**Background**

A university robotics laboratory studies how froghoppers choose the direction of a jump without first turning their bodies. It needs a small, untethered legged jumping robot that does the same, so that take-off can be filmed and measured on a level indoor floor. The robots are handled daily by students.

**Goals**

- Jump at least 0.15 m when aimed straight up.
- Aim the take-off sideways, at least 15° to either side of upright, without turning the body.
- Take off within 5° of the commanded direction.
- Land on its feet, ready to jump again without being picked up.
- Be ready again within 6 s.
- Give at least 50 jumps on a charge.

**Constraints**

- Mass: 65 g at most, with its power supply.
- Standing size, leads included: at most 150 mm wide, 60 mm deep and 160 mm high.
- It will sometimes be fired in the hand, with no floor under its feet. This must do no damage.
- The power supply must stay in place in a tumble at 300 g. A finger may press on the electronics with 20 N.
- If the wireless link drops, the robot must stop preparing a jump and must not fire.
- It charges on the laboratory's lithium balance chargers.
- Dry indoor use at room temperature.
- Volume: five a year, built by hand.
- The laboratory has filament, resin and powder printers, a laser cutter, a small mill and an electronics bench. Outside firms supply turned, milled, moulded and sheet parts, gears, springs, castings, circuit boards and hobby components.

---

## The motor cannot jump, so it must wind

At the 65 g limit, a 0.15 m jump takes 0.065 × 9.81 × 0.15 = 0.10 J. Moving legs and spin waste much of what is stored, so I store about 0.19 J. Released in some 30 ms, that is 6 W. A 10 g gearmotor gives 0.04 N m × 6.3 rad/s = 0.25 W. Over four seconds of winding, the same energy needs only 0.05 W.

The other load cases are:

- 5 N along each tibia at take-off
- 0.0105 kg × 300 × 9.81 = 31 N from the cells and the electronics on them in a tumble
- 20 N from a finger
- the shock when the legs run out in the hand

| Choice | Taken | Set aside, and why |
|---|---|---|
| Energy store | Diamond of four links with torsion springs | Straight spring on a sliding leg: from zero force over 30 mm it peaks at 2 × 0.19 / 0.03 = 12.7 N, against 6.8 N here |
| Release | Planet gear that swings out when the motor reverses | Latch on the diamond, with a third servo: before it opens, the motor must pay the 30 mm of wire out again, so a cycle takes 8 s, over the 6 s allowed. Gear with missing teeth: must wind 2.4 turns of a 20-tooth pulley, 49 teeth, in one turn of its own, so at module 0.4 it is over 20 mm across |
| Aim | One servo for each tibia | One servo for both: could lean them together, but not also spread them for landing |

## A diamond that pushes evenly

Each link is 46.2 mm from axle to nose centre, measured along its rods, and swings from 25° to 51° above level. Not far below 25° the servo cases would meet the side joints. The blocks part by 30 mm.

Eight springs of 0.8 mm wire give 70 N mm/rad each and relax at 80°. Each holds 67 N mm wound and 35 N mm at 51°, so together they release 8 × ½ × 0.070 × (0.96² − 0.51²) = 0.19 J. The wire pull only falls from 6.8 to 5.7 N, because the links lose leverage as the springs relax.

Each spring tip presses with 67 / 4.8 = 14 N. It bears on 0.5 mm steel, since a thin wire would dig into plastic. Sector teeth on the link roots tie left to right. The side joints and knees are round noses that roll on each other, held by three crossed straps and a wire staple.

A coupler from the upper link turns each femur about its hip on the lower link, so the opening diamond throws both legs down.

## One motor winds, waits and fires

The wire runs on a 3.2 mm drum, at 1.95 mm radius.

| Winding torque at the motor | N mm |
|---|---|
| Wire: 6.8 × 1.95 × 13/20 | 8.6 |
| Clutch drag: 9 N on two acetal faces at 2.5 mm, friction 0.15 to 0.3 | 7 to 14 |
| With gear and bearing losses, estimated | 20 to 30 |
| Motor: rated / current limit / stall | 40 / 48 / 170 |

The drag swings the planet with the motor: into mesh when winding, out when reversing. Gear flanks at 25° help it leave under load. At 60 rpm the drum takes in 8 mm/s, so 30 mm needs about 4 s. A bead on the wire then meets the eyelet in the deck and stalls the motor. The gearhead's friction holds the springs.

Fired in the hand, the legs must be stopped by something soft. The wire runs out at 51°, and its 105 mm of nylon stretches at 6.8 N/mm. I estimate a peak of 56 N over 8 mm, on a 200 N line. Two turns at each end take about nine tenths of the pull by friction, so little reaches the tails. A stop pin at 68° only holds the springs while no wire is tied.

## Tibias that aim, then spread

The jump follows the mean lean of the two tibias. With the links at 28.5°, one toe can stand 35° in, where flats on the knee noses stop the fold, and the other 5° out: a mean of 20°. Winding on to 25° turns both toes out by about 4.5°, which leaves the mean as it is.

A taut braided line from each servo horn carries the weight, and a weak elastic draws the tibia back. I estimate 12 N mm at the servo at full steer, against 7 rated and 20 stalled, so that pose is for seconds only. The outer line ends in a sprung bead, which gives way to a knock at about the servo's stall torque.

In flight the servos swing the tibias out, to stand upright under the open diamond. A check line keeps each foot off the lower block as the legs open.

## Pieces for five robots a year

Nothing here repays a mould.

| Pieces | Material and process | What it asks of the shape |
|---|---|---|
| Upper block | ABS, filament printed on its cheeks | Axle, pin and screw holes sized in a jig |
| Lower block, link and leg fittings, clutch housing, motor holder, battery shelf, tray, stop pin | Resin, printed | Noses printed upward, so no support touches a rolling face; 0.1 mm glue room on rods |
| Torsion springs | Spring steel, coiled | Two hands |
| Spring seats and pads, planet carrier | 301 spring strip, laser cut, tumbled | Flat, 0.5 mm |
| Pinion; planet axle, eyelet | C360 brass, turned; pinion hobbed | Pinion's bore and journal on one axis |
| Planet gear | 11SMnPb30 steel, turned, hobbed, blackened | Teeth cut on its bore |
| Pulley | 7075-T6, turned, hobbed, anodised | Gear, drum and flanges in one |
| Straps; pads | Fabric tape; foam, cut | Straps share one blank |
| Staples | 304 wire, bent | Twisted shut at the back |
| Controller board | FR4 | Parts 2 mm high at most |

The main bought parts are the N20 gearmotor (298:1), two 2 g servos, carbon rods and tubes, steel pins, screws, plugs, a radio module and two 130 mAh lithium cells.

## Power and leads

The cells sit in series in a cradle on the deck, with the board on a tray above them. A three-pole battery plug is the only switch, and its third pole lets a balance charger reach the link between the cells. The servo leads bow out in front, which gives them length for the stretched legs.

## Assembly and service

1. Glue the link fittings on their rods and push in the spring legs.
2. Glue the eyelet and the spring pads under the deck. Set each pair of links in its block, open to 74°, where the springs are nearly relaxed. Push the axles through. Glue the lower seats on over the spring tips. Fold the upper pair and fit the stop pin.
3. Staple and strap the side joints. Build and pin on the legs.
4. Tie the wire to the pulley and build the clutch in its housing, then slide in the motor and its holder.
5. Tie the wire's lower end and the leg lines, then fit shelf, cells, tray and boards.

The turns on the lower anchor pin are the wire's adjuster. They are drawn up after the first shots, then sealed. The motor holder unscrews, but the motor comes free only once the retaining compound at the pinion is broken. Most other joints are glued, so a broken link means a new link.

## Check against the brief

| Target | Verdict |
|---|---|
| 0.15 m jump | To be tested; about 0.19 m estimated, or 0.19 × 58 / 65 = 0.17 m if the righting device takes all of its 7 g |
| 15° each way | Tibias set a mean of 20°; take-off to be tested |
| Within 5° | To be tested. Up to 6° beyond the tibias' mean is estimated, 1° too much, so the controller leans the tibias a fifth less than commanded. For 15° they lean 12°, and the robot takes off at 12° to 12 + 6 = 18°, at most 3° out. Filmed jumps at several angles then correct that fifth; the scatter that remains has to be tested |
| Lands on its feet | Missed for steered jumps, which spin and tumble; upward jumps to be tested. The robot needs a device that rights it within the 6 s, while the motor winds; its form has to be worked out, within the size limits and the estimated 65 − 58 = 7 g to spare |
| Ready in 6 s | Winding takes about 4 s; met only after an upright landing |
| 50 jumps a charge | To be tested; winding takes 0.14 A × 4 s = 0.16 mAh of 130 |
| 65 g | 58 g estimated without the righting device; to be weighed with it |
| 150 × 60 × 160 mm | Met without the righting device, about 132 × 48 × 119 nearly wound, and about 144 high with the diamond open |
| Fired in the hand | To be tested; 56 N estimated, against about 140 of its 200 N that the line keeps where it bends |
| 300 g tumble, 20 N finger | To be tested; the shelf's cheeks see at most about 15 MPa |
| Link loss | To be tested; the motor driver sleeps and the gearhead holds |
| Balance charger | Met, with a lead to suit the charger's socket |

Other trade-offs: the robot stands only on level ground and has no stop button. The clutch depends on dry friction, and 0.1 mm of washer wear takes 8 % of the drag. The pinion's wall leaves its set screw little thread, so retaining compound backs it.

The model that follows doesn't have the righting device yet, and its release waits for it. Or may students set the robot back on its feet after a steered jump?

design.py (build123d, millimetres) builds the pieces and their assembly, and ends with product, the parts list, where each made piece names the folder of its shop programs. Part 1 of 3:

FILE: design.py
"""Steerable jumping robot: a spring diamond, wound by a gearmotor through a swing-gear clutch, throws two mirrored legs."""

from math import acos, atan2, cos, degrees, hypot, pi, radians, sin, tan

from build123d import *


# Diamond. A link's x runs from its axle toward its nose, its z toward the inside of the diamond.
AXLE_X = 6  # each axle from the centre line
AXLE_D, AXLE_BORE = 6, 4
LINK = 46.2  # axle to nose centre, along the rods
OFFSET = 5.3  # the rods pass this far inside the axle
LINK_ANGLE = 28.5  # from level, as it stands
WOUND_ANGLE = 25  # fully wound, short of where the servo cases would meet the side joints
LINK_W, THICK = 12, 3.5  # depth and thickness of most rod fittings
NOSE_R = THICK / 2
ROD_D, ROD_Y = 2, 4.25  # the rods lie in pairs, one behind the other
GLUE = 0.1  # room for glue, on the diameter
SOCKET_D = ROD_D + GLUE
LEAD_IN = 0.3
VENT_D = 0.8  # lets air and spare glue out of a rod's socket
ROOT_FROM, ROOT_TO = 5, 10
ROOT_W, EYE_T, EYE_R, EYE_BORE = 13.4, 3.5, 4.3, 6.2  # the root's eyes
SECTOR_MODULE, SECTOR_BACKLASH, SECTOR_AT, SECTOR_WAY = 1, 0.12, 133.5, 9.6  # teeth on the back eyes leave the diamond one freedom
COLLAR_AT, COLLAR_L, COLLAR_T = 17, 5, 4
LINK_ROD, HALF_SOCKET = 37, 9.6
HALF_L = 13  # nose centre to the square end of a joint half
LINK_ROD_FROM = LINK - HALF_L + HALF_SOCKET - LINK_ROD
LUG_AT, LUG_DROP, LUG_T, LUG_BLEND = 11.5, 3.1, 1.4, 0.8
SLOT_W, SLOT_FROM = 5, 7  # the femur's way through a joint half
PIN_D, PIN_GLUED, PIN_FREE = 1, 1.1, 1.2  # lug pins and axles go in dry and flush; gel glue in the lead-ins at both ends then holds them

# Torsion springs, two to a pivot; only the tips of their short legs show.
SPRING_WIRE, COIL_R, COIL_PITCH, COIL_TURNS = 0.8, 3.7, 0.85, 2
SHORT_LEG, SHORT_LEG_RISE, TIP_R, TIP_L = 1.6, 25, 2, 1.6  # the short leg rises from the coil and ends level, so that it presses square on its seat
SEAT_T, SEAT_WINDOW_H, SEAT_WEB = 0.5, 2.4, 1  # a steel plate, sunk in each side of the lower block, carries two tips on the sill of its window
SEAT_SPAN, SEAT_EARS = 18.6, (-1.5, 2.5)  # its ears stand on ledges in both cheeks; their lower and upper edge
PAD_L, TIP_WAY = 1.6, 6.4  # in the upper block the tips bear on a steel pad under the deck
KINK, KINK_R = 18, 2.5  # brings the long leg into the plane of the rods
LONG_LEG_TO, LONG_LEG_Y = 19, 0.5
FREE_ANGLE = 80  # the link angle at which the springs are relaxed
SPRING_PRELOAD = FREE_ANGLE - LINK_ANGLE
COIL_SWEEP = 360 * COIL_TURNS + 180 + SHORT_LEG_RISE - LINK_ANGLE - KINK

# Rolling joints: three crossed straps and one lateral wire each.
STRAP_T, STRAP_W, STRAP_PITCH, STRAP_LAP = 0.2, 3, 3.2, 6
NOSE_GAP = THICK  # centre to centre: the noses roll on their rims
CHANNEL_W, CHANNEL_R = 3 * STRAP_PITCH, NOSE_R - STRAP_T / 2  # the straps lie sunk between the rims
TIE_D, TIE_HOLE, TIE_R, TIE_L = 0.5, 0.7, 0.7, 13.4  # the lateral wire is a staple, pushed through both noses from the front
TWIST_D, TWIST_L = 0.9, 1.5  # its ends, twisted together at the back

# Legs
COUPLER_L, COUPLER_W, COUPLER_EYE_R, COUPLER_T, COUPLER_Y = 14.5, 3, 1.2, 1.3, 3.1
COUPLER_BAR_D = 2.6  # ties the two cheeks
COUPLER_PIN_L = 10  # glued along its whole seat in the femur; the coupler turns on its ends, in two bosses
FEMUR_L, FEMUR_T, FEMUR_ARM_W = 18, 3.3, 4.6  # hip to knee
FEMUR_TAIL, FEMUR_FORK, FEMUR_END = 13, 3.4, 8  # from the hip
CRANK_X, CRANK_Z, CRANK_R = -11, 3.2, 1.5  # the coupler's pin on the femur
HUB_R, SIDE_PLAY = 1.15, 0.2
HUB_W, CRANK_W = LINK_W - 2 * (LUG_T + SIDE_PLAY), 2 * (COUPLER_Y - SIDE_PLAY)
KNEE_L, KNEE_SOCKET = 8, 6
FEMUR_ROD = 12
RAIL_H, RAIL_W = 0.8, 1.2  # the servo's seat, clear of the straps
TIBIA_ANGLES = {"right": 16, "left": 10.5}  # toe inward, from upright, as the servos have set them
TIBIA_LIMITS = (35, -83)  # the same, with the femur as it stands: from full steer, on the knee's stop, to a nearly straight knee
HEEL_L = 4  # flats on the rims of both noses, which meet at that stop
GUIDE_X, GUIDE_Y, GUIDE_R, GUIDE_T = -6.9, 7.8, 1.1, 1.5  # an eye at the back keeps the inner line inside the knee
CHECK_X, CHECK_Y, CHECK_Z, CHECK_T = 8, 7.3, 0.6, 1.4  # the check line's eye, from the femur's nose
CHECK_FOOT, CHECK_WALL = 3, 0.8  # its foot is glued round the servo's lower outer edge, at the back
CHECK_TIE = (-7, -1.2)  # that line is looped round the back prong of the lower joint half, at the end of its slot
LANDING_ANGLE = -29  # the setting that stands the tibias upright under the open diamond
TIBIA_ROD = 41.5
FOOT_L, FOOT_SOCKET, TOE_IN, TOE_LAND = 6.3, 2.6, 0.9, 0.5
FOOT_TEETH, TOOTH_H = 6, 1
LINE_HOLE, LINE_AT, LINE_Y = 0.8, 3.8, 4.8  # the inner steering line is tied here, round the foot's edge
SAVER_AT, SAVER_TOP, SAVER_MOUTH = 1.4, 6.9, 1.3  # the servo saver's holes, in the foot and in the tibia socket
SAVER_BEAD, SAVER_BORE, SAVER_TAIL = 1.5, 0.5, 13

# Servo: 2 g class, without ears
SERVO_L, SERVO_T, SERVO_H = 13.6, 6.2, 16
SERVO_BACK = 3.8  # its inner face lies this far inside the knee
SERVO_SHAFT = 2.6  # from the middle of the case
SERVO_BOSS_D, SERVO_BOSS_H, SPLINE_D = 5, 0.8, 2.9
SERVO_SCREW_D, SERVO_SCREW_AT = 1.3, (-5.5, 2)  # two, in opposite corners of the bottom cover
SERVO_SWING, STEERING = 60, 0.75  # the horn's way outward from where it stands, and the tibia's turn for each degree of it
HORN_T, HORN_HOLES, HORN_ANGLES = 1, (4.4, 6.6, 8.8), {"right": 45, "left": 53}
HORN_R = HORN_HOLES[-1]

# Blocks, from the middle between their axles
BLOCK_D, POCKET_W = 20, 13.8  # the pocket for roots and springs
DECK_L, DECK_T, DECK_TOP = 43, 5, 6.3
SEAM_AT, SEAM_W, SEAM_T = 2, 0.3, 0.15  # below the deck's top
FLUTES, FLUTE_W, FLUTE_T = 4, 1, 0.3  # along the underside of each wing
UPPER_W, UPPER_H = 23.5, 16
LOWER_W, LOWER_UP, LOWER_DOWN = 22, 9, 6.3
LOWER_TOP_CHAMFER, LOWER_FOOT_CHAMFER = 4.8, 2.5
LEG_ROOM = COIL_R + SPRING_WIRE / 2 + 0.2  # from the axle to the slope that clears the short legs
ROOF, EYE_PLAY = 4.25, 0.25  # the pockets' depth beyond the axles
ANCHOR_D, ANCHOR_L, ANCHOR_END, ANCHOR_Z = 2, 12, 2.3, -4.4  # the loading wire takes round turns on this pin
BOSS_D, ANCHOR_WINDOW = 4.2, (3.8, 2.5)  # a boss carries that pin close to the wire
STOP_D, STOP_L, STOP_Z, STOP_HEAD_D, STOP_HEAD_H, STOP_FLUTES = 3, 6.6, -4.3, 4.2, 0.8, 8  # holds the upper roots' front eyes while no wire is tied
EYELET_D, EYELET_HOLE, EYELET_MOUTH, EYELET_RIM_D, EYELET_RIM_T = 2.6, 1, 1.6, 4, 0.6  # leads the wire through the deck
BEAD_D, BEAD_L = 2.2, 2.5  # on the wire: ends the winding against the eyelet
WIRE_D = 0.7
KNOT_X, KNOT_R = 3.5, 1.4
WIRE_WINDOW, WIRE_WINDOW_AT = 2.2, (0.5, -0.4)
PEG_D, PEG_L, PEGS = 2, 1, ((0, -8.2), (7, 1.5))
PEG_SLOT = 0.6  # the first peg locates the clutch housing; the second clocks it, in a slot this much longer than wide
SOLE_FROM, SOLE_W, SOLE_T = 9.6, 16, 1.6  # the soles of motor holder and battery shelf lie sunk in the deck
SOLE_RIB_L, SOLE_RIB_W, SOLE_RIB_H = 5, 8, 1.3  # stiffens a sole between its screws
DECK_SCREW_D, DECK_SCREW_L, DECK_SCREW_HEAD, DECK_PILOT = 1.6, 5, 3, 1.25  # two clamp each sole
DECK_SCREW_X, DECK_SCREW_Y = 11.6, 6.2

# Winding drive, from the middle of the deck's top
MODULE, PRESSURE_ANGLE, BACKLASH, MESH_PLAY = 0.4, 25, 0.04, 0.05  # the steep flanks let the planet out under load
PINION_TEETH, PLANET_TEETH, PULLEY_TEETH = 13, 18, 20
MOTOR_Z, MOTOR_FACE = 7.4, -15.5
PULLEY_Y, PULLEY_Z = -3.9, 14.1
GEAR_X, GEAR_W, PLANET_W = -5.8, 3.2, 2.4
PLANET_HUB_D, PLANET_HUB_L = 3.6, 0.4  # keeps the planet's teeth off the thrust washer
PINION_X, HUB_L, JOURNAL_D = -13.9, 1.4, 4  # a plain hub before the teeth, and a journal behind them
PINION_PILOT, PILOT_RUN = 2.6, 0.5  # the drilled hole runs on beyond the reamer
SET_SCREW_D, SET_SCREW_L, SET_SCREW_AT = 2, 2.5, 3.7
DRUM_D, DRUM_L, FLANGE_D, FLANGE_T = 3.2, 4.4, 9, 0.6
TIE_FLANGE_D, TIE_FLANGE_T, DEAD_GROOVE = 7.2, 1.2, 2.2  # the dead turns lie behind this flange, where no jump unwinds them
WIRE_HOLE, WIRE_HOLE_R, WIRE_MOUTH, BELL_R = 1, 2.4, 1.6, 0.7  # the hole through it is belled toward the drum and chamfered behind
GEAR_AXLE_D, GEAR_BORE, PULLEY_AXLE = 2, 2.1, 18.5
WOUND_TURNS, DEAD_TURNS, WOUND_PITCH = 1.85, 2, 0.72  # of wire on the drum, which set where the opening ends, and at each of its ends
PRINT_PLAY = 0.3  # round what moves in the printed housing
AXLE_HEAD_D, AXLE_HEAD_H, AXLE_TAIL = 3.2, 0.5, 0.9  # the planet's axle
CLIP_GROOVE, CLIP_D, CLIP_T = 1.5, 4, 0.4  # DIN 6799 1.5
SWING = 12  # the planet's way out of mesh
HOUSING_W, HOUSING_H, HOUSING_FRONT, HOUSING_BACK = 16, 21, -10, 5
HOUSING_WALL, HOUSING_FLOOR, HOUSING_ROOF = 2, 1.3, 1.6
PLATE_X, PLATE_T, PLATE_H = -1.9, 1.4, 11
PLATE_RIB, PLATE_RIB_T, PLATE_BOSS_D = 0.7, 1.4, 8.6
LEDGE_L, LEDGE_W = 1.1, 3  # the carrier's eye rests here until the pinion goes in
CARRIER_T, CARRIER_RIM, CARRIER_EYE = 0.5, 1, 4.1  # loose on the journal; a wave spring pinches it between two acetal washers
WASHER_D, WASHER_T = 6, 0.3  # a thicker washer raises the drag, a thinner one lowers it
WAVE_D, WAVE_BORE, WAVE_L, WAVE_FREE, WAVE_LOAD = 5.8, 4.3, 0.8, 2, 9  # fitted and free length, and newtons as fitted
DRAG_SCREW_D, DRAG_SCREW_L, DRAG_HEAD_D, DRAG_HEAD_H = 2, 4, 6, 0.7  # seats on the journal's end; its head runs in the inner plate
PINION_WAY, ROOF_SLOT, ROOF_SLOT_AT = 6.5, (8, 2.4), (-0.5, -2)
WEB_T, WEB_H, WEB_HOLE, WEB_HOLE_AT = 1.2, 10, 2, (3, 7)
HOLDER_L, HOLDER_W, HOLDER_H, HOLDER_WALL = 10.4, 16, 14.5, 1.4

# N20 gearmotor
MOTOR_W, MOTOR_H, GEARHEAD_L, CAN_L, END_CAP_L = 12, 10, 9, 13.5, 1.2
SHAFT_D, SHAFT_FLAT, SHAFT_L, MOTOR_BOSS_D, MOTOR_BOSS_H = 3, 2.5, 9.3, 4, 0.6
MOTOR_SCREWS, MOTOR_SCREW_D, MOTOR_SCREW_L, MOTOR_SCREW_HEAD = 9, 1.6, 3, 2.5
LUG_W, LUG_L, LUG_PITCH = 0.8, 1.5, 1.5  # the end cap's lugs, a pair on each side
TERMINAL_Y, TERMINAL_L, TERMINAL_W, TERMINAL_T = 4, 1.5, 1.5, 0.4
SEAL_L, SEAL_W = 6, 2  # a bead of resin over each soldered terminal

# Cells and boards, from the lower cell's inner bottom edge
PACK_X, PACK_Z, PACK_TILT = 15.3, 2.6, 14
CELL_L, CELL_W, CELL_T, GUARD_L = 26, 18, 3.4, 3
TAPE_T, TAPE_W, PACK_TAPE_AT, SHELF_TAPE_AT = 0.2, 6.8, 0.3, 7.6  # one band ties the cells together, the other ties them to the shelf
SHELF_L, SHELF_W, SHELF_T = 14.4, 20.2, 0.8  # a cradle under the black tape
BOARD_L, BOARD_W, BOARD_T, BOARD_CORNER, BOARD_AT = 33, 20, 0.8, 1, 14.2
BOARD_LIFT = 4.5  # above the cells
TRAY_L, TRAY_T, TRAY_RAIL, TRAY_SKIRT = 28, 0.8, 2.5, 2.5  # a tray on the shelf's cheeks carries the board and shields the cells from its parts
CELL_PAD = (11, 16, 0.5)  # foam under the tray's free end; its thickness is the cells' room to swell
POST, POST_XS = 3, (-11, 9.5)
BOARD_PEG, BOARD_HOLE, BOARD_PEG_Y = 1.2, 1.5, 8.4  # on two opposite posts
RADIO_L, RADIO_W, RADIO_T, RADIO_X, RADIO_PAD = 18.5, 13.5, 2.3, -0.5, (12, 10, 1.5)
# Wire pads on the board, (x, y) as it lies parts down
PAD_HOLE = 0.7
PADS = {"battery plus": (14.8, -1.5), "battery minus": (14.8, 1.5), "radio plus": (14.4, -8.27), "radio minus": (14.4, -5.73),
        "left minus": (-7.5, -8.6), "servo plus": (-5.5, -8.6), "right minus": (-3.5, -8.6), "left signal": (-1.5, -8.6), "right signal": (0.5, -8.6),
        "motor plus": (-7.5, 8.6), "motor minus": (-5.5, 8.6), "to radio": (-1.5, 8.6), "from radio": (0.5, 8.6)}

# Connectors: (x, y, z above the deck) of the middle, and the slope
PLUG_L, PLUG_T, PLUG_PIN, PLUG_PIN_L, BOOT_L = 3.4, 3, 0.6, 2.5, 3.2
PLUG_PITCH, BATTERY_PITCH = 2.54, 2
TWO_POLES, THREE_POLES = (2, PLUG_PITCH, 5), (3, BATTERY_PITCH, 6.4)  # poles, pitch and width; the battery's third pole is its balance tap
MOTOR_PLUG, BATTERY_PLUG = ((1.5, -5.5, HOUSING_H + PLUG_T / 2), 0), ((58.5, -3, -0.7), 38)
POLE_W, POLE_L, LONG_POLE_L = 2.5, 7.5, 10.5
POLES = {"left signal": ((9.4, -12, 16.4), 34), "servo plus": ((3, -15, 10), 23), "right signal": ((9.7, -12, 11.8), 23),
         "right minus": ((9.8, -15, 6.6), 65), "left minus": ((19, -8, 18.6), 3)}


def polar(r, angle):
    return Vector(r * cos(radians(angle)), r * sin(radians(angle)))


def heading(v):
    return degrees(atan2(v.Y, v.X))


def corner(a, b, c):
    """The angle between the sides a and b of a triangle."""
    return degrees(acos((a * a + b * b - c * c) / (2 * a * b)))


def half_height(angle):
    """From an axle to the level of the side joints."""
    return LINK * sin(radians(angle)) + OFFSET * cos(radians(angle)) + NOSE_GAP / 2


def stop_gap(angle):
    """Between a stop pin and the edge of an upper root's eye, which it stops."""
    root_corner = Vector(ROOT_FROM, OFFSET + NOSE_R)
    normal = heading(root_corner) + degrees(acos(EYE_R / root_corner.length))
    return Vector(-AXLE_X, -STOP_Z).dot(polar(1, normal + angle)) - EYE_R - STOP_D / 2


# The right half of the linkage as (x, z), from the level of the side joints.
LOWER_NOSE = Vector(AXLE_X, -half_height(LINK_ANGLE)) + polar(LINK, LINK_ANGLE) + polar(OFFSET, LINK_ANGLE + 90)
UPPER_NOSE = LOWER_NOSE + Vector(0, NOSE_GAP)
HIP = LOWER_NOSE - polar(LUG_AT, LINK_ANGLE) + polar(LUG_DROP, LINK_ANGLE - 90)
COUPLER_TOP = UPPER_NOSE - polar(LUG_AT, -LINK_ANGLE) + polar(LUG_DROP, -LINK_ANGLE - 90)
CRANK = Vector(CRANK_X, CRANK_Z)
COUPLER_END = HIP + polar(CRANK.length, heading(COUPLER_TOP - HIP) + corner((COUPLER_TOP - HIP).length, CRANK.length, COUPLER_L))
FEMUR_ANGLE = heading(COUPLER_END - HIP) - heading(CRANK)
FEMUR_NOSE = HIP + polar(FEMUR_L, FEMUR_ANGLE)
TIBIA_HEADING = {side: -90 - angle for side, angle in TIBIA_ANGLES.items()}
KNEE_HEADING = {side: (FEMUR_ANGLE + way) / 2 for side, way in TIBIA_HEADING.items()}  # from the femur's nose to the tibia's
KNEE_ANGLE = {side: 90 + way - FEMUR_ANGLE for side, way in KNEE_HEADING.items()}  # half the angle between femur and tibia
TIBIA_NOSE = {side: FEMUR_NOSE + polar(NOSE_GAP, way) for side, way in KNEE_HEADING.items()}
FOOT_AT = KNEE_L - KNEE_SOCKET + TIBIA_ROD - FOOT_SOCKET
TOE = {side: TIBIA_NOSE[side] + polar(FOOT_AT + FOOT_L, way) + polar(TOE_IN - TOE_LAND / 2, way - 90) for side, way in TIBIA_HEADING.items()}
SIDE_Z = -min(toe.Y for toe in TOE.values())
UPPER_Z, LOWER_Z = SIDE_Z + half_height(LINK_ANGLE), SIDE_Z - half_height(LINK_ANGLE)
DECK_Z = UPPER_Z + DECK_TOP
OPEN_ANGLE = min((tenth / 10 for tenth in range(550, 800)), key=lambda angle: abs(stop_gap(angle)))
STROKE = [round(2 * (half_height(angle) - half_height(LINK_ANGLE)), 2) for angle in (WOUND_ANGLE, OPEN_ANGLE)]
SLOPE_FROM = AXLE_X + (LEG_ROOM - ROOF * cos(radians(SHORT_LEG_RISE))) / sin(radians(SHORT_LEG_RISE))
HEEL_ANGLE = (-90 - TIBIA_LIMITS[0] - FEMUR_ANGLE) / 2  # where on its nose a knee touches at the stop

# A spring, in its link's (x, z) and along y.
KINK_CENTRE = Vector(((OFFSET - KINK_R) * cos(radians(KINK)) + KINK_R - COIL_R) / sin(radians(KINK)), OFFSET - KINK_R)
COIL_START = KINK + 90 + COIL_SWEEP
TIP_CENTRE = polar(COIL_R + TIP_R, COIL_START) + polar(SHORT_LEG, COIL_START + 90)
SHORT_LEG_TIP = TIP_CENTRE + polar(TIP_R, 90 - LINK_ANGLE) + polar(TIP_L, -LINK_ANGLE)
SHORT_LEG_Y = LONG_LEG_Y + COIL_PITCH * COIL_SWEEP / 360

# Its seats, from the middle of a block.
SEAT_X, SEAT_Z = AXLE_X + EYE_R + EYE_PLAY, SPRING_WIRE / 2 - SHORT_LEG_TIP.dot(polar(1, 90 - LINK_ANGLE))
PAD_X = (UPPER_W - PAD_L) / 2 - GLUE
ANCHOR_X, ANCHOR_Y = -(ANCHOR_D + WIRE_D) / 2, -DEAD_TURNS * WOUND_PITCH / 2  # the middle of the turns, from which the wire rises on the centre line

# The gear train as (y, z).
MOTOR_AXIS, PULLEY_AXIS = Vector(0, MOTOR_Z), Vector(PULLEY_Y, PULLEY_Z)
PLANET_ARM = MODULE * (PINION_TEETH + PLANET_TEETH) / 2 + MESH_PLAY
PLANET_TO_PULLEY = MODULE * (PLANET_TEETH + PULLEY_TEETH) / 2 + MESH_PLAY
PLANET_HEADING = heading(PULLEY_AXIS - MOTOR_AXIS) + corner((PULLEY_AXIS - MOTOR_AXIS).length, PLANET_ARM, PLANET_TO_PULLEY)
PLANET_AXIS = MOTOR_AXIS + polar(PLANET_ARM, PLANET_HEADING)
WOUND_X = GEAR_X + GEAR_W + DRUM_L - WIRE_D / 2 - WOUND_TURNS * WOUND_PITCH
WIRE_LEAVES = heading(-PULLEY_AXIS) - degrees(acos((DRUM_D + WIRE_D) / 2 / PULLEY_AXIS.length)) + 360  # toward the eyelet
RUN_OUT = WOUND_TURNS * pi * (DRUM_D + WIRE_D) + WIRE_HOLE_R  # the stroke at which the tie faces the eyelet
TIE_AT = GEAR_W + DRUM_L
PULLEY_L = TIE_AT + TIE_FLANGE_T + DEAD_GROOVE + FLANGE_T
BELL_CENTRE = Vector(WIRE_HOLE_R + WIRE_HOLE / 2 + BELL_R, TIE_AT + BELL_R)  # as (radius, length) on the pulley
CARRIER_X = GEAR_X + PLANET_W + PLANET_HUB_L + SIDE_PLAY
PINION_L, JOURNAL_L = CARRIER_X - WASHER_T - PINION_X, CARRIER_T + 2 * WASHER_T + WAVE_L
PINION_BORE_L = MOTOR_FACE + SHAFT_L - PINION_X  # the shaft's end seats on the step at the end of the reamed bore
PLANET_AXLE_GRIP = HOUSING_W / 2 + PLATE_X + PLATE_T + SIDE_PLAY
DECK_SCREWS = [(end * DECK_SCREW_X, side * DECK_SCREW_Y) for end in (-1, 1) for side in (-1, 1)]
BOARD_PEGS = [(x, side * BOARD_PEG_Y) for x, side in zip(POST_XS, (-1, 1))]

UP, DOWN = (Align.CENTER, Align.CENTER, Align.MIN), (Align.CENTER, Align.CENTER, Align.MAX)
RIGHT, LEFT = (Align.MIN, Align.CENTER, Align.CENTER), (Align.MAX, Align.CENTER, Align.CENTER)
ALONG_X, ALONG_Y = (0, 90, 0), (90, 0, 0)


def bore(mouth, way, d, depth, lead_in=LEAD_IN):
    """Cuts a hole with a lead-in from the part that is being built."""
    with Locations(Plane(mouth, z_dir=way)):
        Cylinder(d / 2, depth, align=UP, mode=Mode.SUBTRACT)
        if lead_in:
            Cone(d / 2 + lead_in, d / 2, lead_in, align=UP, mode=Mode.SUBTRACT)


def cross_hole(x, z, d, width, lead_in=0.0):
    """Cuts a hole along y, with a lead-in at each mouth."""
    for side in (-1, 1):
        bore((x, side * width / 2, z), (0, -side, 0), d, width / 2, lead_in)


def vents(x):
    """Opens the far end of both rod sockets to the sides."""
    for side in (-1, 1):
        bore((x, side * LINK_W / 2, 0), (0, -side, 0), VENT_D, LINK_W / 2 - ROD_Y, 0)


def rod_sockets(x, z, way, depth):
    for side in (-1, 1):
        bore((x, side * ROD_Y, z), (way, 0, 0), SOCKET_D, depth, 0.2)


def spring_way(x, z, length):
    """The slot that takes the long legs of both springs."""
    with BuildSketch(Plane.YZ.offset(x)) as slot:
        with Locations((0, z)):
            SlotCenterToCenter(2 * LONG_LEG_Y, SPRING_WIRE + 2 * GLUE)
    extrude(slot.sketch, length, mode=Mode.SUBTRACT)


def nose_block(length):
    """A rod fitting that ends in a round nose about the origin."""
    Box(length, LINK_W, THICK, align=LEFT)
    Cylinder(NOSE_R, LINK_W, rotation=ALONG_Y)
    with BuildSketch(Plane.XZ) as channel:
        Rectangle(2 * (STRAP_LAP + 2 * GLUE), 2 * THICK)
        Rectangle(length, 2 * CHANNEL_R, align=(Align.MAX, Align.CENTER), mode=Mode.SUBTRACT)
        Circle(CHANNEL_R, mode=Mode.SUBTRACT)
    extrude(channel.sketch, CHANNEL_W / 2, both=True, mode=Mode.SUBTRACT)
    cross_hole(0, 0, TIE_HOLE, LINK_W, 0.2)


def knee_half():
    """A nose block whose rims run out into flats: two of them roll until these meet, and the knee folds no further."""
    nose_block(KNEE_L)
    touch = polar(NOSE_R, HEEL_ANGLE)
    tip = touch + polar(HEEL_L, HEEL_ANGLE - 90)
    rim = (LINK_W - CHANNEL_W) / 2
    with BuildSketch(Plane.XZ.offset(LINK_W / 2), Plane.XZ.offset(rim - LINK_W / 2)) as heels:
        Polygon(touch, (0, -NOSE_R / 2), (tip.X - HEEL_L / 2, -NOSE_R / 2), tip, align=None)
    extrude(heels.sketch, -rim)
    rod_sockets(-KNEE_L, 0, 1, KNEE_SOCKET)


def saver_hole(x):
    """Cuts a hole for the servo saver between the rods, with both mouths eased."""
    for side in (-1, 1):
        bore((x, 0, side * NOSE_R), (0, 0, -side), LINE_HOLE, NOSE_R, (SAVER_MOUTH - LINE_HOLE) / 2)


def slope_z(x):
    """How far from the axles the slope that clears a spring's short leg lies, at x from the centre line."""
    return (LEG_ROOM - (x - AXLE_X) * sin(radians(SHORT_LEG_RISE))) / cos(radians(SHORT_LEG_RISE))


def tip_ways(width):
    """Cuts a block of that width free round the springs' tips."""
    Box(width, TIP_WAY, 2 * (SEAT_Z + SEAT_T), mode=Mode.SUBTRACT)


def pivots():
    """Cuts a block's axle holes, and room for the roots' eyes and teeth beside the springs' seats."""
    for x in (-AXLE_X, AXLE_X):
        cross_hole(x, 0, AXLE_D + GLUE, BLOCK_D, LEAD_IN)
        for side in (-1, 1):
            bore((x, side * POCKET_W / 2, 0), (0, -side, 0), 2 * (EYE_R + EYE_PLAY), EYE_T + POCKET_W - ROOT_W, 0)
    with Locations((0, POCKET_W / 2, 0)):
        Box(SECTOR_WAY, EYE_T + POCKET_W - ROOT_W, 2 * UPPER_H, align=(Align.CENTER, Align.MAX, Align.CENTER), mode=Mode.SUBTRACT)


def tip_d(teeth):
    return MODULE * (teeth + 2)


def gear_outline(teeth, module=MODULE, backlash=BACKLASH):
    """Involute teeth, the first on +x."""
    pitch_r = module * teeth / 2
    base_r, root_r, tip_r = pitch_r * cos(radians(PRESSURE_ANGLE)), pitch_r - 1.25 * module, pitch_r + module
    involute = lambda r: tan(acos(min(base_r / r, 1))) - acos(min(base_r / r, 1))
    half = lambda r: degrees((pi * module - 2 * backlash) / 4 / pitch_r + involute(pitch_r) - involute(r))
    radii = [root_r + (tip_r - root_r) * k / 5 for k in range(6)]
    step = 360 / teeth
    with BuildSketch(mode=Mode.PRIVATE) as outline:
        with BuildLine():
            for at in (k * step for k in range(teeth)):
                Spline([polar(r, at - half(r)) for r in radii])
                RadiusArc(polar(tip_r, at - half(tip_r)), polar(tip_r, at + half(tip_r)), -tip_r)
                Spline([polar(r, at + half(r)) for r in reversed(radii)])
                RadiusArc(polar(root_r, at + half(root_r)), polar(root_r, at + step - half(root_r)), -root_r)
        make_face()
    return outline.sketch


def make_upper_block():
    bottom, side = DECK_TOP - UPPER_H, UPPER_W / 2
    with BuildPart() as block:
        with Locations((0, 0, DECK_TOP)):
            Box(DECK_L, BLOCK_D, DECK_T, align=DOWN)
            Box(UPPER_W, BLOCK_D, UPPER_H, align=DOWN)
        with BuildSketch(Plane.XZ):  # room for roots and springs
            roof = [(side, bottom), (side, slope_z(side)), (SLOPE_FROM, ROOF)]
            Polygon(*roof, *[(-x, z) for x, z in reversed(roof)], align=None)
        extrude(amount=POCKET_W / 2, both=True, mode=Mode.SUBTRACT)
        chamfer([e for e in block.edges().filter_by(Axis.X).group_by(Axis.Z)[0] if abs(e.center().Y) < BLOCK_D / 2 - 1], LEAD_IN)
        tip_ways(UPPER_W)
        pivots()
        bore((0, -BLOCK_D / 2, STOP_Z), (0, 1, 0), STOP_D + GLUE, STOP_L)
        bore((0, 0, ROOF), (0, 0, 1), EYELET_D + GLUE, DECK_T)
        bore((*PEGS[0], DECK_TOP), (0, 0, -1), PEG_D + 2 * GLUE, PEG_L + 2 * GLUE)
        with BuildSketch(Plane.XY.offset(DECK_TOP)):
            with Locations(PEGS[1]):
                SlotCenterToCenter(PEG_SLOT, PEG_D + 2 * GLUE, rotation=heading(Vector(PEGS[1]) - Vector(PEGS[0])))
        extrude(amount=-PEG_L - 2 * GLUE, mode=Mode.SUBTRACT)
        chamfer(block.edges(Select.LAST).group_by(Axis.Z)[-1], LEAD_IN)
        with Locations((0, 0, DECK_TOP)):  # the soles slide into these beds, up to their ends
            with GridLocations(2 * SOLE_FROM + DECK_L / 2, 0, 2, 1):
                Box(DECK_L / 2, SOLE_W + 2 * GLUE, SOLE_T, align=DOWN, mode=Mode.SUBTRACT)
        for x, y in DECK_SCREWS:
            bore((x, y, DECK_TOP - SOLE_T), (0, 0, -1), DECK_PILOT, DECK_T, 0)
        with Locations((0, 0, DECK_TOP - SEAM_AT)):
            with GridLocations(0, BLOCK_D, 1, 2):
                Box(DECK_L, 2 * SEAM_T, SEAM_W, mode=Mode.SUBTRACT)
        with Locations((0, 0, DECK_TOP - DECK_T)):
            with GridLocations((DECK_L + UPPER_W) / 2, BLOCK_D / (FLUTES + 1), 2, FLUTES):
                Box((DECK_L - UPPER_W) / 2, FLUTE_W, FLUTE_T, align=UP, mode=Mode.SUBTRACT)
    return block.part


def make_lower_block():
    with BuildPart() as block:
        with BuildSketch(Plane.XZ) as face:
            with Locations((0, -LOWER_DOWN)):
                Rectangle(LOWER_W, LOWER_UP + LOWER_DOWN, align=(Align.CENTER, Align.MIN))
            chamfer(face.vertices().group_by(Axis.Y)[-1], LOWER_TOP_CHAMFER)
            chamfer(face.vertices().group_by(Axis.Y)[0], LOWER_FOOT_CHAMFER)
            fillet(face.vertices(), 2)
        extrude(amount=BLOCK_D / 2, both=True)
        with BuildSketch(Plane.XZ):  # a floor is left between the seats, and no spring bears on it
            floor = [(SLOPE_FROM, -ROOF), (SEAT_X, -slope_z(SEAT_X)), (SEAT_X, -LOWER_DOWN), (LOWER_W, -LOWER_DOWN), (LOWER_W, LOWER_UP)]
            Polygon(*floor, *[(-x, z) for x, z in reversed(floor)], align=None)
        extrude(amount=POCKET_W / 2, both=True, mode=Mode.SUBTRACT)
        tip_ways(LOWER_W)
        with BuildSketch(Plane.XZ):
            with Locations((ANCHOR_X, ANCHOR_Z)):
                Circle(BOSS_D / 2)
                Rectangle(BOSS_D, BOSS_D, align=(Align.CENTER, Align.MAX), mode=Mode.SUBTRACT)
        extrude(amount=POCKET_W / 2, both=True)
        with Locations((ANCHOR_X, ANCHOR_Y, 0)):
            Box(*ANCHOR_WINDOW, LOWER_DOWN, align=DOWN, mode=Mode.SUBTRACT)
        pivots()
        bore((ANCHOR_X, -BLOCK_D / 2, ANCHOR_Z), (0, 1, 0), ANCHOR_D + GLUE, BLOCK_D / 2 + ANCHOR_END)
        with Locations((0, 0, SEAT_EARS[0])):  # beds for the seats' ears
            with GridLocations(2 * (SEAT_X + SEAT_T), 0, 2, 1):
                Box(2 * SEAT_T, SEAT_SPAN + 2 * GLUE, SEAT_EARS[1] - SEAT_EARS[0] + 2 * GLUE, align=UP, mode=Mode.SUBTRACT)
    return block.part


def make_spring_seat():
    """About the level of the axles; it bridges the lower block's cheeks."""
    ledge, top = SEAT_EARS
    with BuildPart() as seat:
        with BuildSketch() as blank:
            edge = [(POCKET_W / 2 - 2 * GLUE, -SEAT_Z - SEAT_WEB), (POCKET_W / 2 - 2 * GLUE, ledge), (SEAT_SPAN / 2, ledge), (SEAT_SPAN / 2, top)]
            Polygon(*edge, *[(-x, y) for x, y in reversed(edge)], align=None)
            fillet(blank.vertices().group_by(Axis.Y)[0], 1)
            with Locations((0, SEAT_WINDOW_H / 2 - SEAT_Z)):
                RectangleRounded(TIP_WAY, SEAT_WINDOW_H, SPRING_WIRE / 2, mode=Mode.SUBTRACT)
        extrude(amount=SEAT_T)
    return seat.part


def make_spring_pad():
    with BuildPart() as pad:
        Box(PAD_L, TIP_WAY - 2 * GLUE, SEAT_T, align=UP)
    return pad.part


def link_root(hand, teeth):
    """hand is the eye, along y, that carries the teeth."""
    whole = round(2 * AXLE_X / SECTOR_MODULE)
    first, step = SECTOR_AT - 180 * (teeth - 1) / whole, 360 / whole
    root_corner = Vector(ROOT_FROM, OFFSET + NOSE_R)
    tangent = polar(EYE_R, heading(root_corner) + degrees(acos(EYE_R / root_corner.length)))
    with BuildPart() as root:
        with BuildSketch(Plane.XZ):
            Circle(EYE_R)
            Polygon((0, 0), (EYE_R, 0), (ROOT_FROM, OFFSET - NOSE_R), (ROOT_TO, OFFSET - NOSE_R), (ROOT_TO, OFFSET + NOSE_R), root_corner, tangent, align=None)
        extrude(amount=ROOT_W / 2, both=True)
        with Locations((ROOT_FROM, 0, 0)):
            Box(4 * EYE_R, ROOT_W - 2 * EYE_T, 4 * EYE_R, align=LEFT, mode=Mode.SUBTRACT)
        with BuildSketch(Plane.XZ.offset(-hand * ROOT_W / 2)) as sector:
            add(gear_outline(whole, SECTOR_MODULE, SECTOR_BACKLASH), rotation=first)
            Polygon((0, 0), *[polar(2 * AXLE_X, first + (k - 0.5) * step) for k in range(teeth + 1)], align=None, mode=Mode.INTERSECT)
        extrude(sector.sketch, hand * EYE_T)
        cross_hole(0, 0, EYE_BORE, ROOT_W, LEAD_IN)
        rod_sockets(ROOT_TO, OFFSET, -1, ROOT_TO - LINK_ROD_FROM)
        spring_way(ROOT_FROM, OFFSET, ROOT_TO - ROOT_FROM)
    return root.part


def make_two_tooth_root():
    return link_root(1, 2)


def make_three_tooth_root():
    return link_root(-1, 3)


def make_collar():
    with BuildPart() as collar:
        Box(COLLAR_L, LINK_W, COLLAR_T)
        rod_sockets(-COLLAR_L / 2, 0, 1, COLLAR_L)
        spring_way(-COLLAR_L / 2, 0, COLLAR_L)
    return collar.part


def make_joint_half():
    with BuildPart() as half:
        nose_block(HALF_L)
        with BuildSketch(Plane.XZ.offset(LINK_W / 2), Plane.XZ.offset(LUG_T - LINK_W / 2)):
            with Locations((-LUG_AT, -LUG_DROP)):
                Circle(HALF_L - LUG_AT)
                Rectangle(2 * (HALF_L - LUG_AT), LUG_DROP, align=(Align.CENTER, Align.MIN))
            with Locations((HALF_L - 2 * LUG_AT + LUG_BLEND, -NOSE_R - LUG_BLEND)):  # the blend toward the nose
                Rectangle(LUG_BLEND, LUG_BLEND, align=(Align.MAX, Align.MIN))
                Circle(LUG_BLEND, mode=Mode.SUBTRACT)
        extrude(amount=-LUG_T)
        with Locations((-SLOT_FROM, 0, 0)):
            Box(HALF_L, SLOT_W, THICK, align=LEFT, mode=Mode.SUBTRACT)
        rod_sockets(-HALF_L, 0, 1, HALF_SOCKET)
        vents(HALF_SOCKET - HALF_L - VENT_D / 2)
        cross_hole(-LUG_AT, -LUG_DROP, PIN_GLUED, LINK_W, LEAD_IN)
    return half.part


def spring(hand):
    """A torsion spring in its link's coordinates; hand is the side of the link, along y, on which it lies."""
    on = lambda v, y: Vector(v.X, hand * y, v.Y)
    with BuildPart() as wire:
        with BuildLine() as path:
            bend = [on(TIP_CENTRE + polar(TIP_R, 90 - LINK_ANGLE + a), SHORT_LEG_Y) for a in (0, SHORT_LEG_RISE / 2, SHORT_LEG_RISE)]
            leg = Line(on(SHORT_LEG_TIP, SHORT_LEG_Y), bend[0])
            ThreePointArc(*bend)
            Line(bend[-1], on(polar(COIL_R, COIL_START), SHORT_LEG_Y))
            coil = Helix(COIL_PITCH, SHORT_LEG_Y - LONG_LEG_Y, COIL_R, lefthand=hand > 0, mode=Mode.PRIVATE)
            add(Plane((0, hand * SHORT_LEG_Y, 0), on(polar(1, COIL_START), 0), (0, -hand, 0)) * coil)
            Line(on(polar(COIL_R, KINK + 90), LONG_LEG_Y), on(KINK_CENTRE + polar(KINK_R, KINK + 90), LONG_LEG_Y))
            ThreePointArc(*[on(KINK_CENTRE + polar(KINK_R, 90 + a), LONG_LEG_Y) for a in (KINK, KINK / 2, 0)])
            Line(on(Vector(KINK_CENTRE.X, OFFSET), LONG_LEG_Y), on(Vector(LONG_LEG_TO, OFFSET), LONG_LEG_Y))
        with BuildSketch(Plane(leg @ 0, z_dir=leg % 0)):
            Circle(SPRING_WIRE / 2)
        sweep(path=path.wire())
    return wire.part


def make_left_hand_spring():
    return spring(1)


def make_right_hand_spring():
    return spring(-1)


def strap(angle):
    """From the back of the upper nose, round it, between the noses and on to the inner face of the lower one; the links open by angle each way."""
    upper, lower = Vector(0, NOSE_GAP / 2), Vector(0, -NOSE_GAP / 2)
    with BuildPart() as band:
        with BuildSketch(Plane.XZ):
            with BuildLine():
                ends = []
                for a, b in ((CHANNEL_R, CHANNEL_R + STRAP_T), (CHANNEL_R + STRAP_T, CHANNEL_R)):
                    back, inner = upper + polar(a, 90 - angle), lower + polar(b, 90 + angle)
                    ends.append((back - polar(STRAP_LAP, -angle), inner - polar(STRAP_LAP, angle)))
                    Line(ends[-1][0], back)
                    CenterArc(upper, a, -90, 180 - angle)
                    CenterArc(lower, b, 90, angle)
                    Line(inner, ends[-1][1])
                for one, other in zip(*ends):
                    Line(one, other)
            make_face()
        extrude(amount=STRAP_W / 2, both=True)
    return band.part


def make_side_strap():
    return strap(LINK_ANGLE)


def make_right_knee_strap():
    return strap(KNEE_ANGLE["right"])


def make_left_knee_strap():
    return strap(KNEE_ANGLE["left"])


def make_lateral_wire():
    with BuildPart() as staple:
        with BuildLine(Plane.YZ) as path:
            FilletPolyline((TIE_L / 2, TIE_D / 2), (TIE_L / 2, NOSE_GAP / 2), (-TIE_L / 2, NOSE_GAP / 2), (-TIE_L / 2, -NOSE_GAP / 2),
                           (TIE_L / 2, -NOSE_GAP / 2), (TIE_L / 2, -TIE_D / 2), radius=TIE_R)
        with BuildSketch(Plane.XY.offset(TIE_D / 2)):
            with Locations((0, TIE_L / 2)):
                Circle(TIE_D / 2)
        sweep(path=path.wire())
        with Locations(Plane((0, (TIE_L - TWIST_D) / 2, 0), z_dir=(0, 1, 0))):
            Cylinder(TWIST_D / 2, TWIST_L, align=UP)
    return staple.part


def make_coupler():
    with BuildPart() as coupler:
        with BuildSketch(Plane.XZ.offset(COUPLER_Y + COUPLER_T), Plane.XZ.offset(-COUPLER_Y)):
            Circle(COUPLER_EYE_R)
            with Locations((COUPLER_L, 0)):
                Circle(COUPLER_W / 2)
            edge = [(0, COUPLER_EYE_R), (COUPLER_W / 2, COUPLER_W / 2), (COUPLER_L, COUPLER_W / 2)]
            Polygon(*[(x, -y) for x, y in edge], *reversed(edge), align=None)
        extrude(amount=-COUPLER_T)
        with Locations((COUPLER_L / 2, 0, 0)):
            Cylinder(COUPLER_BAR_D / 2, 2 * COUPLER_Y, rotation=ALONG_Y)
        with BuildSketch(Plane.XZ.offset(COUPLER_PIN_L / 2), Plane.XZ.offset(-COUPLER_Y)):
            with Locations((COUPLER_L, 0)):
                Circle(COUPLER_W / 2)
        extrude(amount=COUPLER_Y - COUPLER_PIN_L / 2)
        for x, width in ((0, 2 * (COUPLER_Y + COUPLER_T)), (COUPLER_L, COUPLER_PIN_L)):
            cross_hole(x, 0, PIN_FREE, width, 0.2)
        for side in (-1, 1):
            bore((COUPLER_L / 2, side * (COUPLER_Y + COUPLER_T), 0), (0, -side, 0), PIN_D, LEAD_IN, 0)
    return coupler.part


def make_femur():
    with BuildPart() as femur:
        with BuildSketch():
            edge = [(-FEMUR_TAIL, FEMUR_ARM_W / 2), (FEMUR_FORK - 1, FEMUR_ARM_W / 2), (FEMUR_FORK, LINK_W / 2), (FEMUR_END, LINK_W / 2)]
            Polygon(*[(x, -y) for x, y in edge], *reversed(edge), align=None)
        extrude(amount=FEMUR_T / 2, both=True)
        fillet(femur.edges().filter_by(Axis.Y).group_by(Axis.X)[0], 1)
        Cylinder(HUB_R, HUB_W, rotation=ALONG_Y)
        with BuildSketch(Plane.XZ):
            with Locations((CRANK_X, CRANK_Z)):
                Circle(CRANK_R)
                Rectangle(2 * CRANK_R, CRANK_Z, align=(Align.CENTER, Align.MAX))
        extrude(amount=CRANK_W / 2, both=True)
        cross_hole(0, 0, PIN_FREE, HUB_W, 0.15)
        cross_hole(CRANK_X, CRANK_Z, PIN_GLUED, CRANK_W, 0.2)
        bore((CRANK_X, 0, CRANK_Z + CRANK_R), (0, 0, -1), VENT_D, CRANK_R, 0)  # thin glue wicks along the pin from here
        rod_sockets(FEMUR_END, 0, -1, FEMUR_ROD - KNEE_SOCKET - (FEMUR_L - KNEE_L - FEMUR_END))
    return femur.part


def make_knee_block():
    with BuildPart() as block:
        knee_half()
        with BuildSketch(Plane.XZ.offset(LINK_W / 2), Plane.XZ.offset(RAIL_W - LINK_W / 2)):  # two rails, each with a stop for the servo
            seat, stop = NOSE_R + RAIL_H, -SERVO_BACK - RAIL_H
            Polygon((stop, NOSE_R), (0, NOSE_R), (0, 1), (NOSE_R, seat - 0.6), (NOSE_R, seat), (-SERVO_BACK, seat), (-SERVO_BACK, seat + 0.4), (stop, seat + 0.4), align=None)
        extrude(amount=-RAIL_W)
        with BuildSketch(Plane.XY.offset(-NOSE_R)):
            with Locations((GUIDE_X, GUIDE_Y)):
                Circle(GUIDE_R)
            with Locations((GUIDE_X, (GUIDE_Y + LINK_W / 2) / 2)):
                Rectangle(2 * GUIDE_R, GUIDE_Y - LINK_W / 2)
        extrude(amount=GUIDE_T)
        for z, way in ((0, 1), (GUIDE_T, -1)):
            bore((GUIDE_X, GUIDE_Y, z - NOSE_R), (0, 0, way), LINE_HOLE, GUIDE_T / 2, 0.15)
    return block.part


def make_left_knee_block():
    with BuildPart() as block:
        add(make_knee_block())
        mirror(about=Plane.XZ, mode=Mode.REPLACE)
    return block.part


def make_check_eye():
    """About the level of the femur's nose; the servo's corner lies in the angle of its foot."""
    edge = Vector(SERVO_L - SERVO_BACK, NOSE_R + RAIL_H)
    with BuildPart() as eye:
        with BuildSketch(Plane.XZ):
            with Locations(edge + Vector(CHECK_WALL, -CHECK_WALL)):
                Rectangle(CHECK_FOOT + CHECK_WALL, CHECK_FOOT + CHECK_WALL, align=(Align.MAX, Align.MIN))
            with Locations(edge):
                Rectangle(CHECK_FOOT, CHECK_FOOT, align=(Align.MAX, Align.MIN), mode=Mode.SUBTRACT)
        extrude(amount=GUIDE_R, both=True)
        with BuildSketch(Plane.YZ.offset(CHECK_X)):
            with Locations((0, CHECK_Z)):
                Circle(GUIDE_R)
                Rectangle(2 * GUIDE_R, edge.Y - CHECK_Z, align=(Align.CENTER, Align.MIN))
        extrude(amount=CHECK_T)
        for x, way in ((0, 1), (CHECK_T, -1)):
            bore((CHECK_X + x, 0, CHECK_Z), (way, 0, 0), LINE_HOLE, CHECK_T / 2, LEAD_IN)
    return eye.part


def make_tibia_socket():
    with BuildPart() as socket:
        knee_half()
        saver_hole(-SAVER_TOP)
    return socket.part


def make_foot():
    pitch = LINK_W / FOOT_TEETH
    with BuildPart() as foot:
        with BuildSketch(Plane.XZ):
            Polygon((0, -NOSE_R), (FOOT_SOCKET, -NOSE_R), (FOOT_L, -TOE_IN - TOE_LAND / 2), (FOOT_L, -TOE_IN + TOE_LAND / 2), (FOOT_SOCKET, NOSE_R), (0, NOSE_R), align=None)
        extrude(amount=LINK_W / 2, both=True)
        with BuildSketch():  # saw teeth
            with Locations((FOOT_L, 0)):
                with GridLocations(0, pitch, 1, FOOT_TEETH + 1):
                    Polygon((0, (TOE_LAND - pitch) / 2), (0, (pitch - TOE_LAND) / 2), (-TOOTH_H, 0), align=None)
        extrude(amount=THICK, both=True, mode=Mode.SUBTRACT)
        rod_sockets(0, 0, 1, FOOT_SOCKET)
        vents(FOOT_SOCKET - VENT_D / 2)
        for side in (-1, 1):
            bore((LINE_AT, side * LINE_Y, NOSE_R), (0, 0, -1), LINE_HOLE, THICK, 0)
        saver_hole(SAVER_AT)
    return foot.part


def make_stop_pin():
    with BuildPart() as pin:
        with BuildSketch():
            Circle(STOP_HEAD_D / 2)
            with PolarLocations(STOP_HEAD_D / 2 + 0.2, STOP_FLUTES):
                Circle(0.5, mode=Mode.SUBTRACT)
        extrude(amount=STOP_HEAD_H)
        Cylinder(STOP_D / 2, STOP_L, align=DOWN)
        chamfer(pin.edges().sort_by(Axis.Z)[0], LEAD_IN)
    return pin.part


def make_eyelet():
    with BuildPart() as eyelet:
        Cylinder(EYELET_D / 2, DECK_TOP - ROOF, align=UP)
        chamfer(eyelet.edges().sort_by(Axis.Z)[-1], 0.15)
        Cylinder(EYELET_RIM_D / 2, EYELET_RIM_T, align=DOWN)
        for z, way in ((DECK_TOP - ROOF, -1), (-EYELET_RIM_T, 1)):
            bore((0, 0, z), (0, 0, way), EYELET_HOLE, DECK_T, (EYELET_MOUTH - EYELET_HOLE) / 2)
    return eyelet.part

def make_clutch_housing():
    depth, middle = HOUSING_BACK - HOUSING_FRONT, (HOUSING_BACK + HOUSING_FRONT) / 2
    with BuildPart() as housing:
        with Locations((0, middle, 0)):
            Box(HOUSING_W, depth, HOUSING_H, align=UP)
        with Locations((0, middle, HOUSING_FLOOR)):
            Box(HOUSING_W - 2 * HOUSING_WALL, depth, HOUSING_H - HOUSING_FLOOR - HOUSING_ROOF, align=UP, mode=Mode.SUBTRACT)
        with Locations((PLATE_X + PLATE_T / 2, middle, 0)):
            Box(PLATE_T, depth, PLATE_H, align=UP)
        with Locations((PLATE_X + PLATE_T / 2, 0, MOTOR_Z)):
            Cylinder(PLATE_BOSS_D / 2, PLATE_T, rotation=ALONG_X)
        with Locations((PLATE_X, HOUSING_FRONT, 0)):
            Box(PLATE_RIB, PLATE_RIB_T, PLATE_H, align=(Align.MAX, Align.MIN, Align.MIN))
        with Locations((PLATE_X, 0, 0)):
            Box(LEDGE_L, LEDGE_W, MOTOR_Z - JOURNAL_D / 2 - CARRIER_RIM - SIDE_PLAY, align=(Align.MAX, Align.CENTER, Align.MIN))
        with Locations((PLATE_X, HOUSING_BACK, 0)):  # a web at the back steadies the inner plate
            Box(HOUSING_W / 2 - PLATE_X, WEB_T, WEB_H, align=(Align.MIN, Align.MAX, Align.MIN))
        with Locations(*PEGS):
            Cylinder(PEG_D / 2, PEG_L, align=DOWN)
        chamfer(housing.edges().group_by(Axis.Z)[0], LEAD_IN)
        with BuildSketch(Plane.YZ.offset(-HOUSING_W / 2)):  # the planet's guide, curved about the motor's axis
            with BuildLine():
                half = (GEAR_AXLE_D + PRINT_PLAY) / 2
                short = degrees((half - GEAR_BORE / 2) / PLANET_ARM)  # the ends stop the axle at the right depth of mesh
                ends = [[MOTOR_AXIS + polar(PLANET_ARM + side * half, PLANET_HEADING + turn) for side in (-1, 1)] for turn in (short, SWING - short)]
                for side in (-1, 1):
                    CenterArc(MOTOR_AXIS, PLANET_ARM + side * half, PLANET_HEADING + short, SWING - 2 * short)
                SagittaArc(*ends[0], -half)
                SagittaArc(*ends[1], half)
            make_face()
        extrude(amount=PLANET_AXLE_GRIP, mode=Mode.SUBTRACT)
        for side in (-1, 1):  # the pinion comes in from the left, the second washer, the wave spring and its screw from the right
            bore((side * HOUSING_W / 2, 0, MOTOR_Z), (-side, 0, 0), PINION_WAY, HOUSING_WALL)
        bore((PLATE_X + PLATE_T, 0, MOTOR_Z), (-1, 0, 0), DRAG_HEAD_D + PRINT_PLAY, PLATE_T, 0.15)
        bore((-HOUSING_W / 2, PULLEY_Y, PULLEY_Z), (1, 0, 0), GEAR_AXLE_D + GLUE, HOUSING_W)
        bore((*WIRE_WINDOW_AT, 0), (0, 0, 1), WIRE_WINDOW, HOUSING_FLOOR, 0)
        with BuildSketch(Plane.XY.offset(HOUSING_H)):
            with Locations(ROOF_SLOT_AT):
                SlotOverall(*ROOF_SLOT, rotation=90)
        extrude(amount=-HOUSING_ROOF, mode=Mode.SUBTRACT)
        bore((WEB_HOLE_AT[0], HOUSING_BACK, WEB_HOLE_AT[1]), (0, -1, 0), WEB_HOLE, WEB_T, 0)
    return housing.part


def sole(middle, way):
    """Adds the sole that lies in the deck's bed on that side; middle is the middle of the deck's top."""
    with BuildSketch(Plane.XY.offset(middle.Z)) as plan:
        with Locations((middle.X + way * (DECK_L / 2 + SOLE_FROM) / 2, 0)):
            Rectangle(DECK_L / 2 - SOLE_FROM, SOLE_W)
        chamfer(plan.vertices().group_by(Axis.X)[0 if way > 0 else -1], 2 * LEAD_IN)
        with Locations(*[(middle.X + way * DECK_SCREW_X, side * DECK_SCREW_Y) for side in (-1, 1)]):
            Circle(DECK_SCREW_D / 2 + 0.1, mode=Mode.SUBTRACT)
    extrude(plan.sketch, -SOLE_T)
    with Locations(middle + Vector(way * (SOLE_FROM + SOLE_RIB_L / 2), 0)):
        Box(SOLE_RIB_L, SOLE_RIB_W, SOLE_RIB_H, align=UP)


def make_motor_holder():
    """About the middle of the gearhead's face, with x along the shaft."""
    back = HOLDER_WALL - HOLDER_L
    with BuildPart() as holder:
        with Locations((back, 0, -MOTOR_Z)):
            Box(HOLDER_L, HOLDER_W, HOLDER_H, align=(Align.MIN, Align.CENTER, Align.MIN))
        sole(Vector(-MOTOR_FACE, 0, -MOTOR_Z), -1)
        Box(-back, MOTOR_W + 3 * GLUE, MOTOR_H + 3 * GLUE, align=LEFT, mode=Mode.SUBTRACT)
        chamfer(holder.faces().sort_by(Axis.X)[0].inner_wires()[0].edges(), LEAD_IN)
        bore((0, 0, 0), (1, 0, 0), MOTOR_BOSS_D + 0.2, HOLDER_WALL, 0)
        for side in (-1, 1):
            bore((0, side * MOTOR_SCREWS / 2, 0), (1, 0, 0), MOTOR_SCREW_D + 0.2, HOLDER_WALL, 0)
    return holder.part


def make_pinion():
    with BuildPart() as pinion:
        Cylinder(JOURNAL_D / 2, PINION_L + JOURNAL_L, align=UP)
        chamfer(pinion.edges().sort_by(Axis.Z)[-1], LEAD_IN)
        with BuildSketch(Plane.XY.offset(HUB_L)):
            add(gear_outline(PINION_TEETH))
        extrude(amount=PINION_L - HUB_L)
        bore((0, 0, 0), (0, 0, 1), SHAFT_D, PINION_BORE_L, 0.2)
        bore((0, 0, PINION_BORE_L), (0, 0, 1), PINION_PILOT, PILOT_RUN, 0)
        with Locations((0, 0, PINION_BORE_L + PILOT_RUN)):  # the drill's point
            Cone(PINION_PILOT / 2, 0, 0.3 * PINION_PILOT, align=UP, mode=Mode.SUBTRACT)
        bore((0, 0, PINION_L + JOURNAL_L), (0, 0, -1), DRAG_SCREW_D, PINION_L, 0.1)
        bore((0, 0, SET_SCREW_AT), (-1, 0, 0), SET_SCREW_D, tip_d(PINION_TEETH), 0)  # in a tooth gap
    return pinion.part


def make_planet_gear():
    with BuildPart() as planet:
        extrude(gear_outline(PLANET_TEETH), PLANET_W)
        Cylinder(PLANET_HUB_D / 2, PLANET_W + PLANET_HUB_L, align=UP)
        bore((0, 0, PLANET_W + PLANET_HUB_L), (0, 0, -1), GEAR_BORE, PLANET_W + PLANET_HUB_L, 0.2)
    return planet.part


def make_planet_carrier():
    with BuildPart() as carrier:
        with BuildSketch():
            Circle(JOURNAL_D / 2 + CARRIER_RIM)
            with Locations((PLANET_ARM / 2, 0)):
                SlotCenterToCenter(PLANET_ARM, GEAR_AXLE_D + 2 * CARRIER_RIM)
            Circle(CARRIER_EYE / 2, mode=Mode.SUBTRACT)
            with Locations((PLANET_ARM, 0)):
                Circle(GEAR_BORE / 2, mode=Mode.SUBTRACT)
        extrude(amount=CARRIER_T)
    return carrier.part


def make_planet_axle():
    with BuildPart() as axle:
        Cylinder(AXLE_HEAD_D / 2, AXLE_HEAD_H, align=UP)
        Cylinder(GEAR_AXLE_D / 2, PLANET_AXLE_GRIP + CLIP_T + AXLE_TAIL, align=DOWN)
        chamfer(axle.edges().sort_by(Axis.Z)[0], 0.15)
        with BuildSketch(Plane.XY.offset(-PLANET_AXLE_GRIP)):
            Circle(GEAR_AXLE_D)
            Circle(CLIP_GROOVE / 2, mode=Mode.SUBTRACT)
        extrude(amount=-CLIP_T - 0.05, mode=Mode.SUBTRACT)
    return axle.part


def make_pulley():
    with BuildPart() as pulley:
        extrude(gear_outline(PULLEY_TEETH), GEAR_W)
        Cylinder(DRUM_D / 2, PULLEY_L, align=UP)
        for z, d, t in ((TIE_AT, TIE_FLANGE_D, TIE_FLANGE_T), (PULLEY_L - FLANGE_T, FLANGE_D, FLANGE_T)):
            with Locations((0, 0, z)):
                Cylinder(d / 2, t, align=UP)
        for z, way in ((0, 1), (PULLEY_L, -1)):
            bore((0, 0, z), (0, 0, way), GEAR_BORE, PULLEY_L / 2, 0.2)
        bore((WIRE_HOLE_R, 0, PULLEY_L), (0, 0, -1), WIRE_MOUTH, FLANGE_T, 0)  # takes the wire's melted end
        with Locations((WIRE_HOLE_R, 0, TIE_AT + TIE_FLANGE_T)):  # the point of the same drill chamfers the hole in the tie flange
            Cone(0, WIRE_MOUTH / 2, 0.3 * WIRE_MOUTH, align=DOWN, mode=Mode.SUBTRACT)
            Cylinder(WIRE_HOLE / 2, TIE_FLANGE_T, align=DOWN, mode=Mode.SUBTRACT)
        with BuildSketch(Plane.XY.offset(BELL_CENTRE.Y)):  # the bell, over which the wire leaves when it has run out
            with Locations((WIRE_HOLE_R, 0)):
                Circle(WIRE_HOLE / 2)
        revolve(axis=Axis((BELL_CENTRE.X, 0, BELL_CENTRE.Y), (0, -1, 0)), revolution_arc=90, mode=Mode.SUBTRACT)
    return pulley.part


def make_battery_shelf():
    """A cradle on a wedge, about the middle of the deck's top; its cheeks carry the cells beyond the deck's edge."""
    tilted = lambda s, h: Vector(PACK_X, PACK_Z) + polar(s, -PACK_TILT) + polar(h, 90 - PACK_TILT)
    under = -TAPE_T - SHELF_T
    heel = tilted(-SHELF_T, 0)
    with BuildPart() as shelf:
        with BuildSketch(Plane.XZ):
            Polygon((heel.X, 0), (DECK_L / 2, 0), tilted(SHELF_TAPE_AT - TAPE_T, under), tilted(SHELF_L, under), tilted(SHELF_L, 2 * CELL_T),
                    tilted(-SHELF_T, 2 * CELL_T), heel, align=None)
        extrude(amount=SHELF_W / 2, both=True)
        sole(Vector(), 1)
        with Locations(Pos(PACK_X, 0, PACK_Z) * Rot(0, PACK_TILT, 0)):
            Box(CELL_L, SHELF_W - 2 * SHELF_T, 3 * CELL_T, align=(Align.MIN, Align.CENTER, Align.MIN), mode=Mode.SUBTRACT)
            with Locations((-SHELF_T, 0, CELL_T / 2)):  # the heel is only as high as it takes to stop the lower cell
                Box(SHELF_T, SHELF_W - 2 * SHELF_T, 2 * CELL_T, align=(Align.MIN, Align.CENTER, Align.MIN), mode=Mode.SUBTRACT)
            Box(SHELF_TAPE_AT - TAPE_T, SHELF_W - 2 * SHELF_T, TAPE_T, align=(Align.MIN, Align.CENTER, Align.MAX), mode=Mode.SUBTRACT)  # room for the first band
    return shelf.part


def make_controller_board():
    with BuildPart() as board:
        with BuildSketch():
            RectangleRounded(BOARD_L, BOARD_W, BOARD_CORNER)
            with Locations(*[(x, -y) for x, y in PADS.values()]):
                Circle(PAD_HOLE / 2, mode=Mode.SUBTRACT)
            with Locations(*[(x, -y) for x, y in BOARD_PEGS]):
                Circle(BOARD_HOLE / 2, mode=Mode.SUBTRACT)
        extrude(amount=BOARD_T)
    return board.part
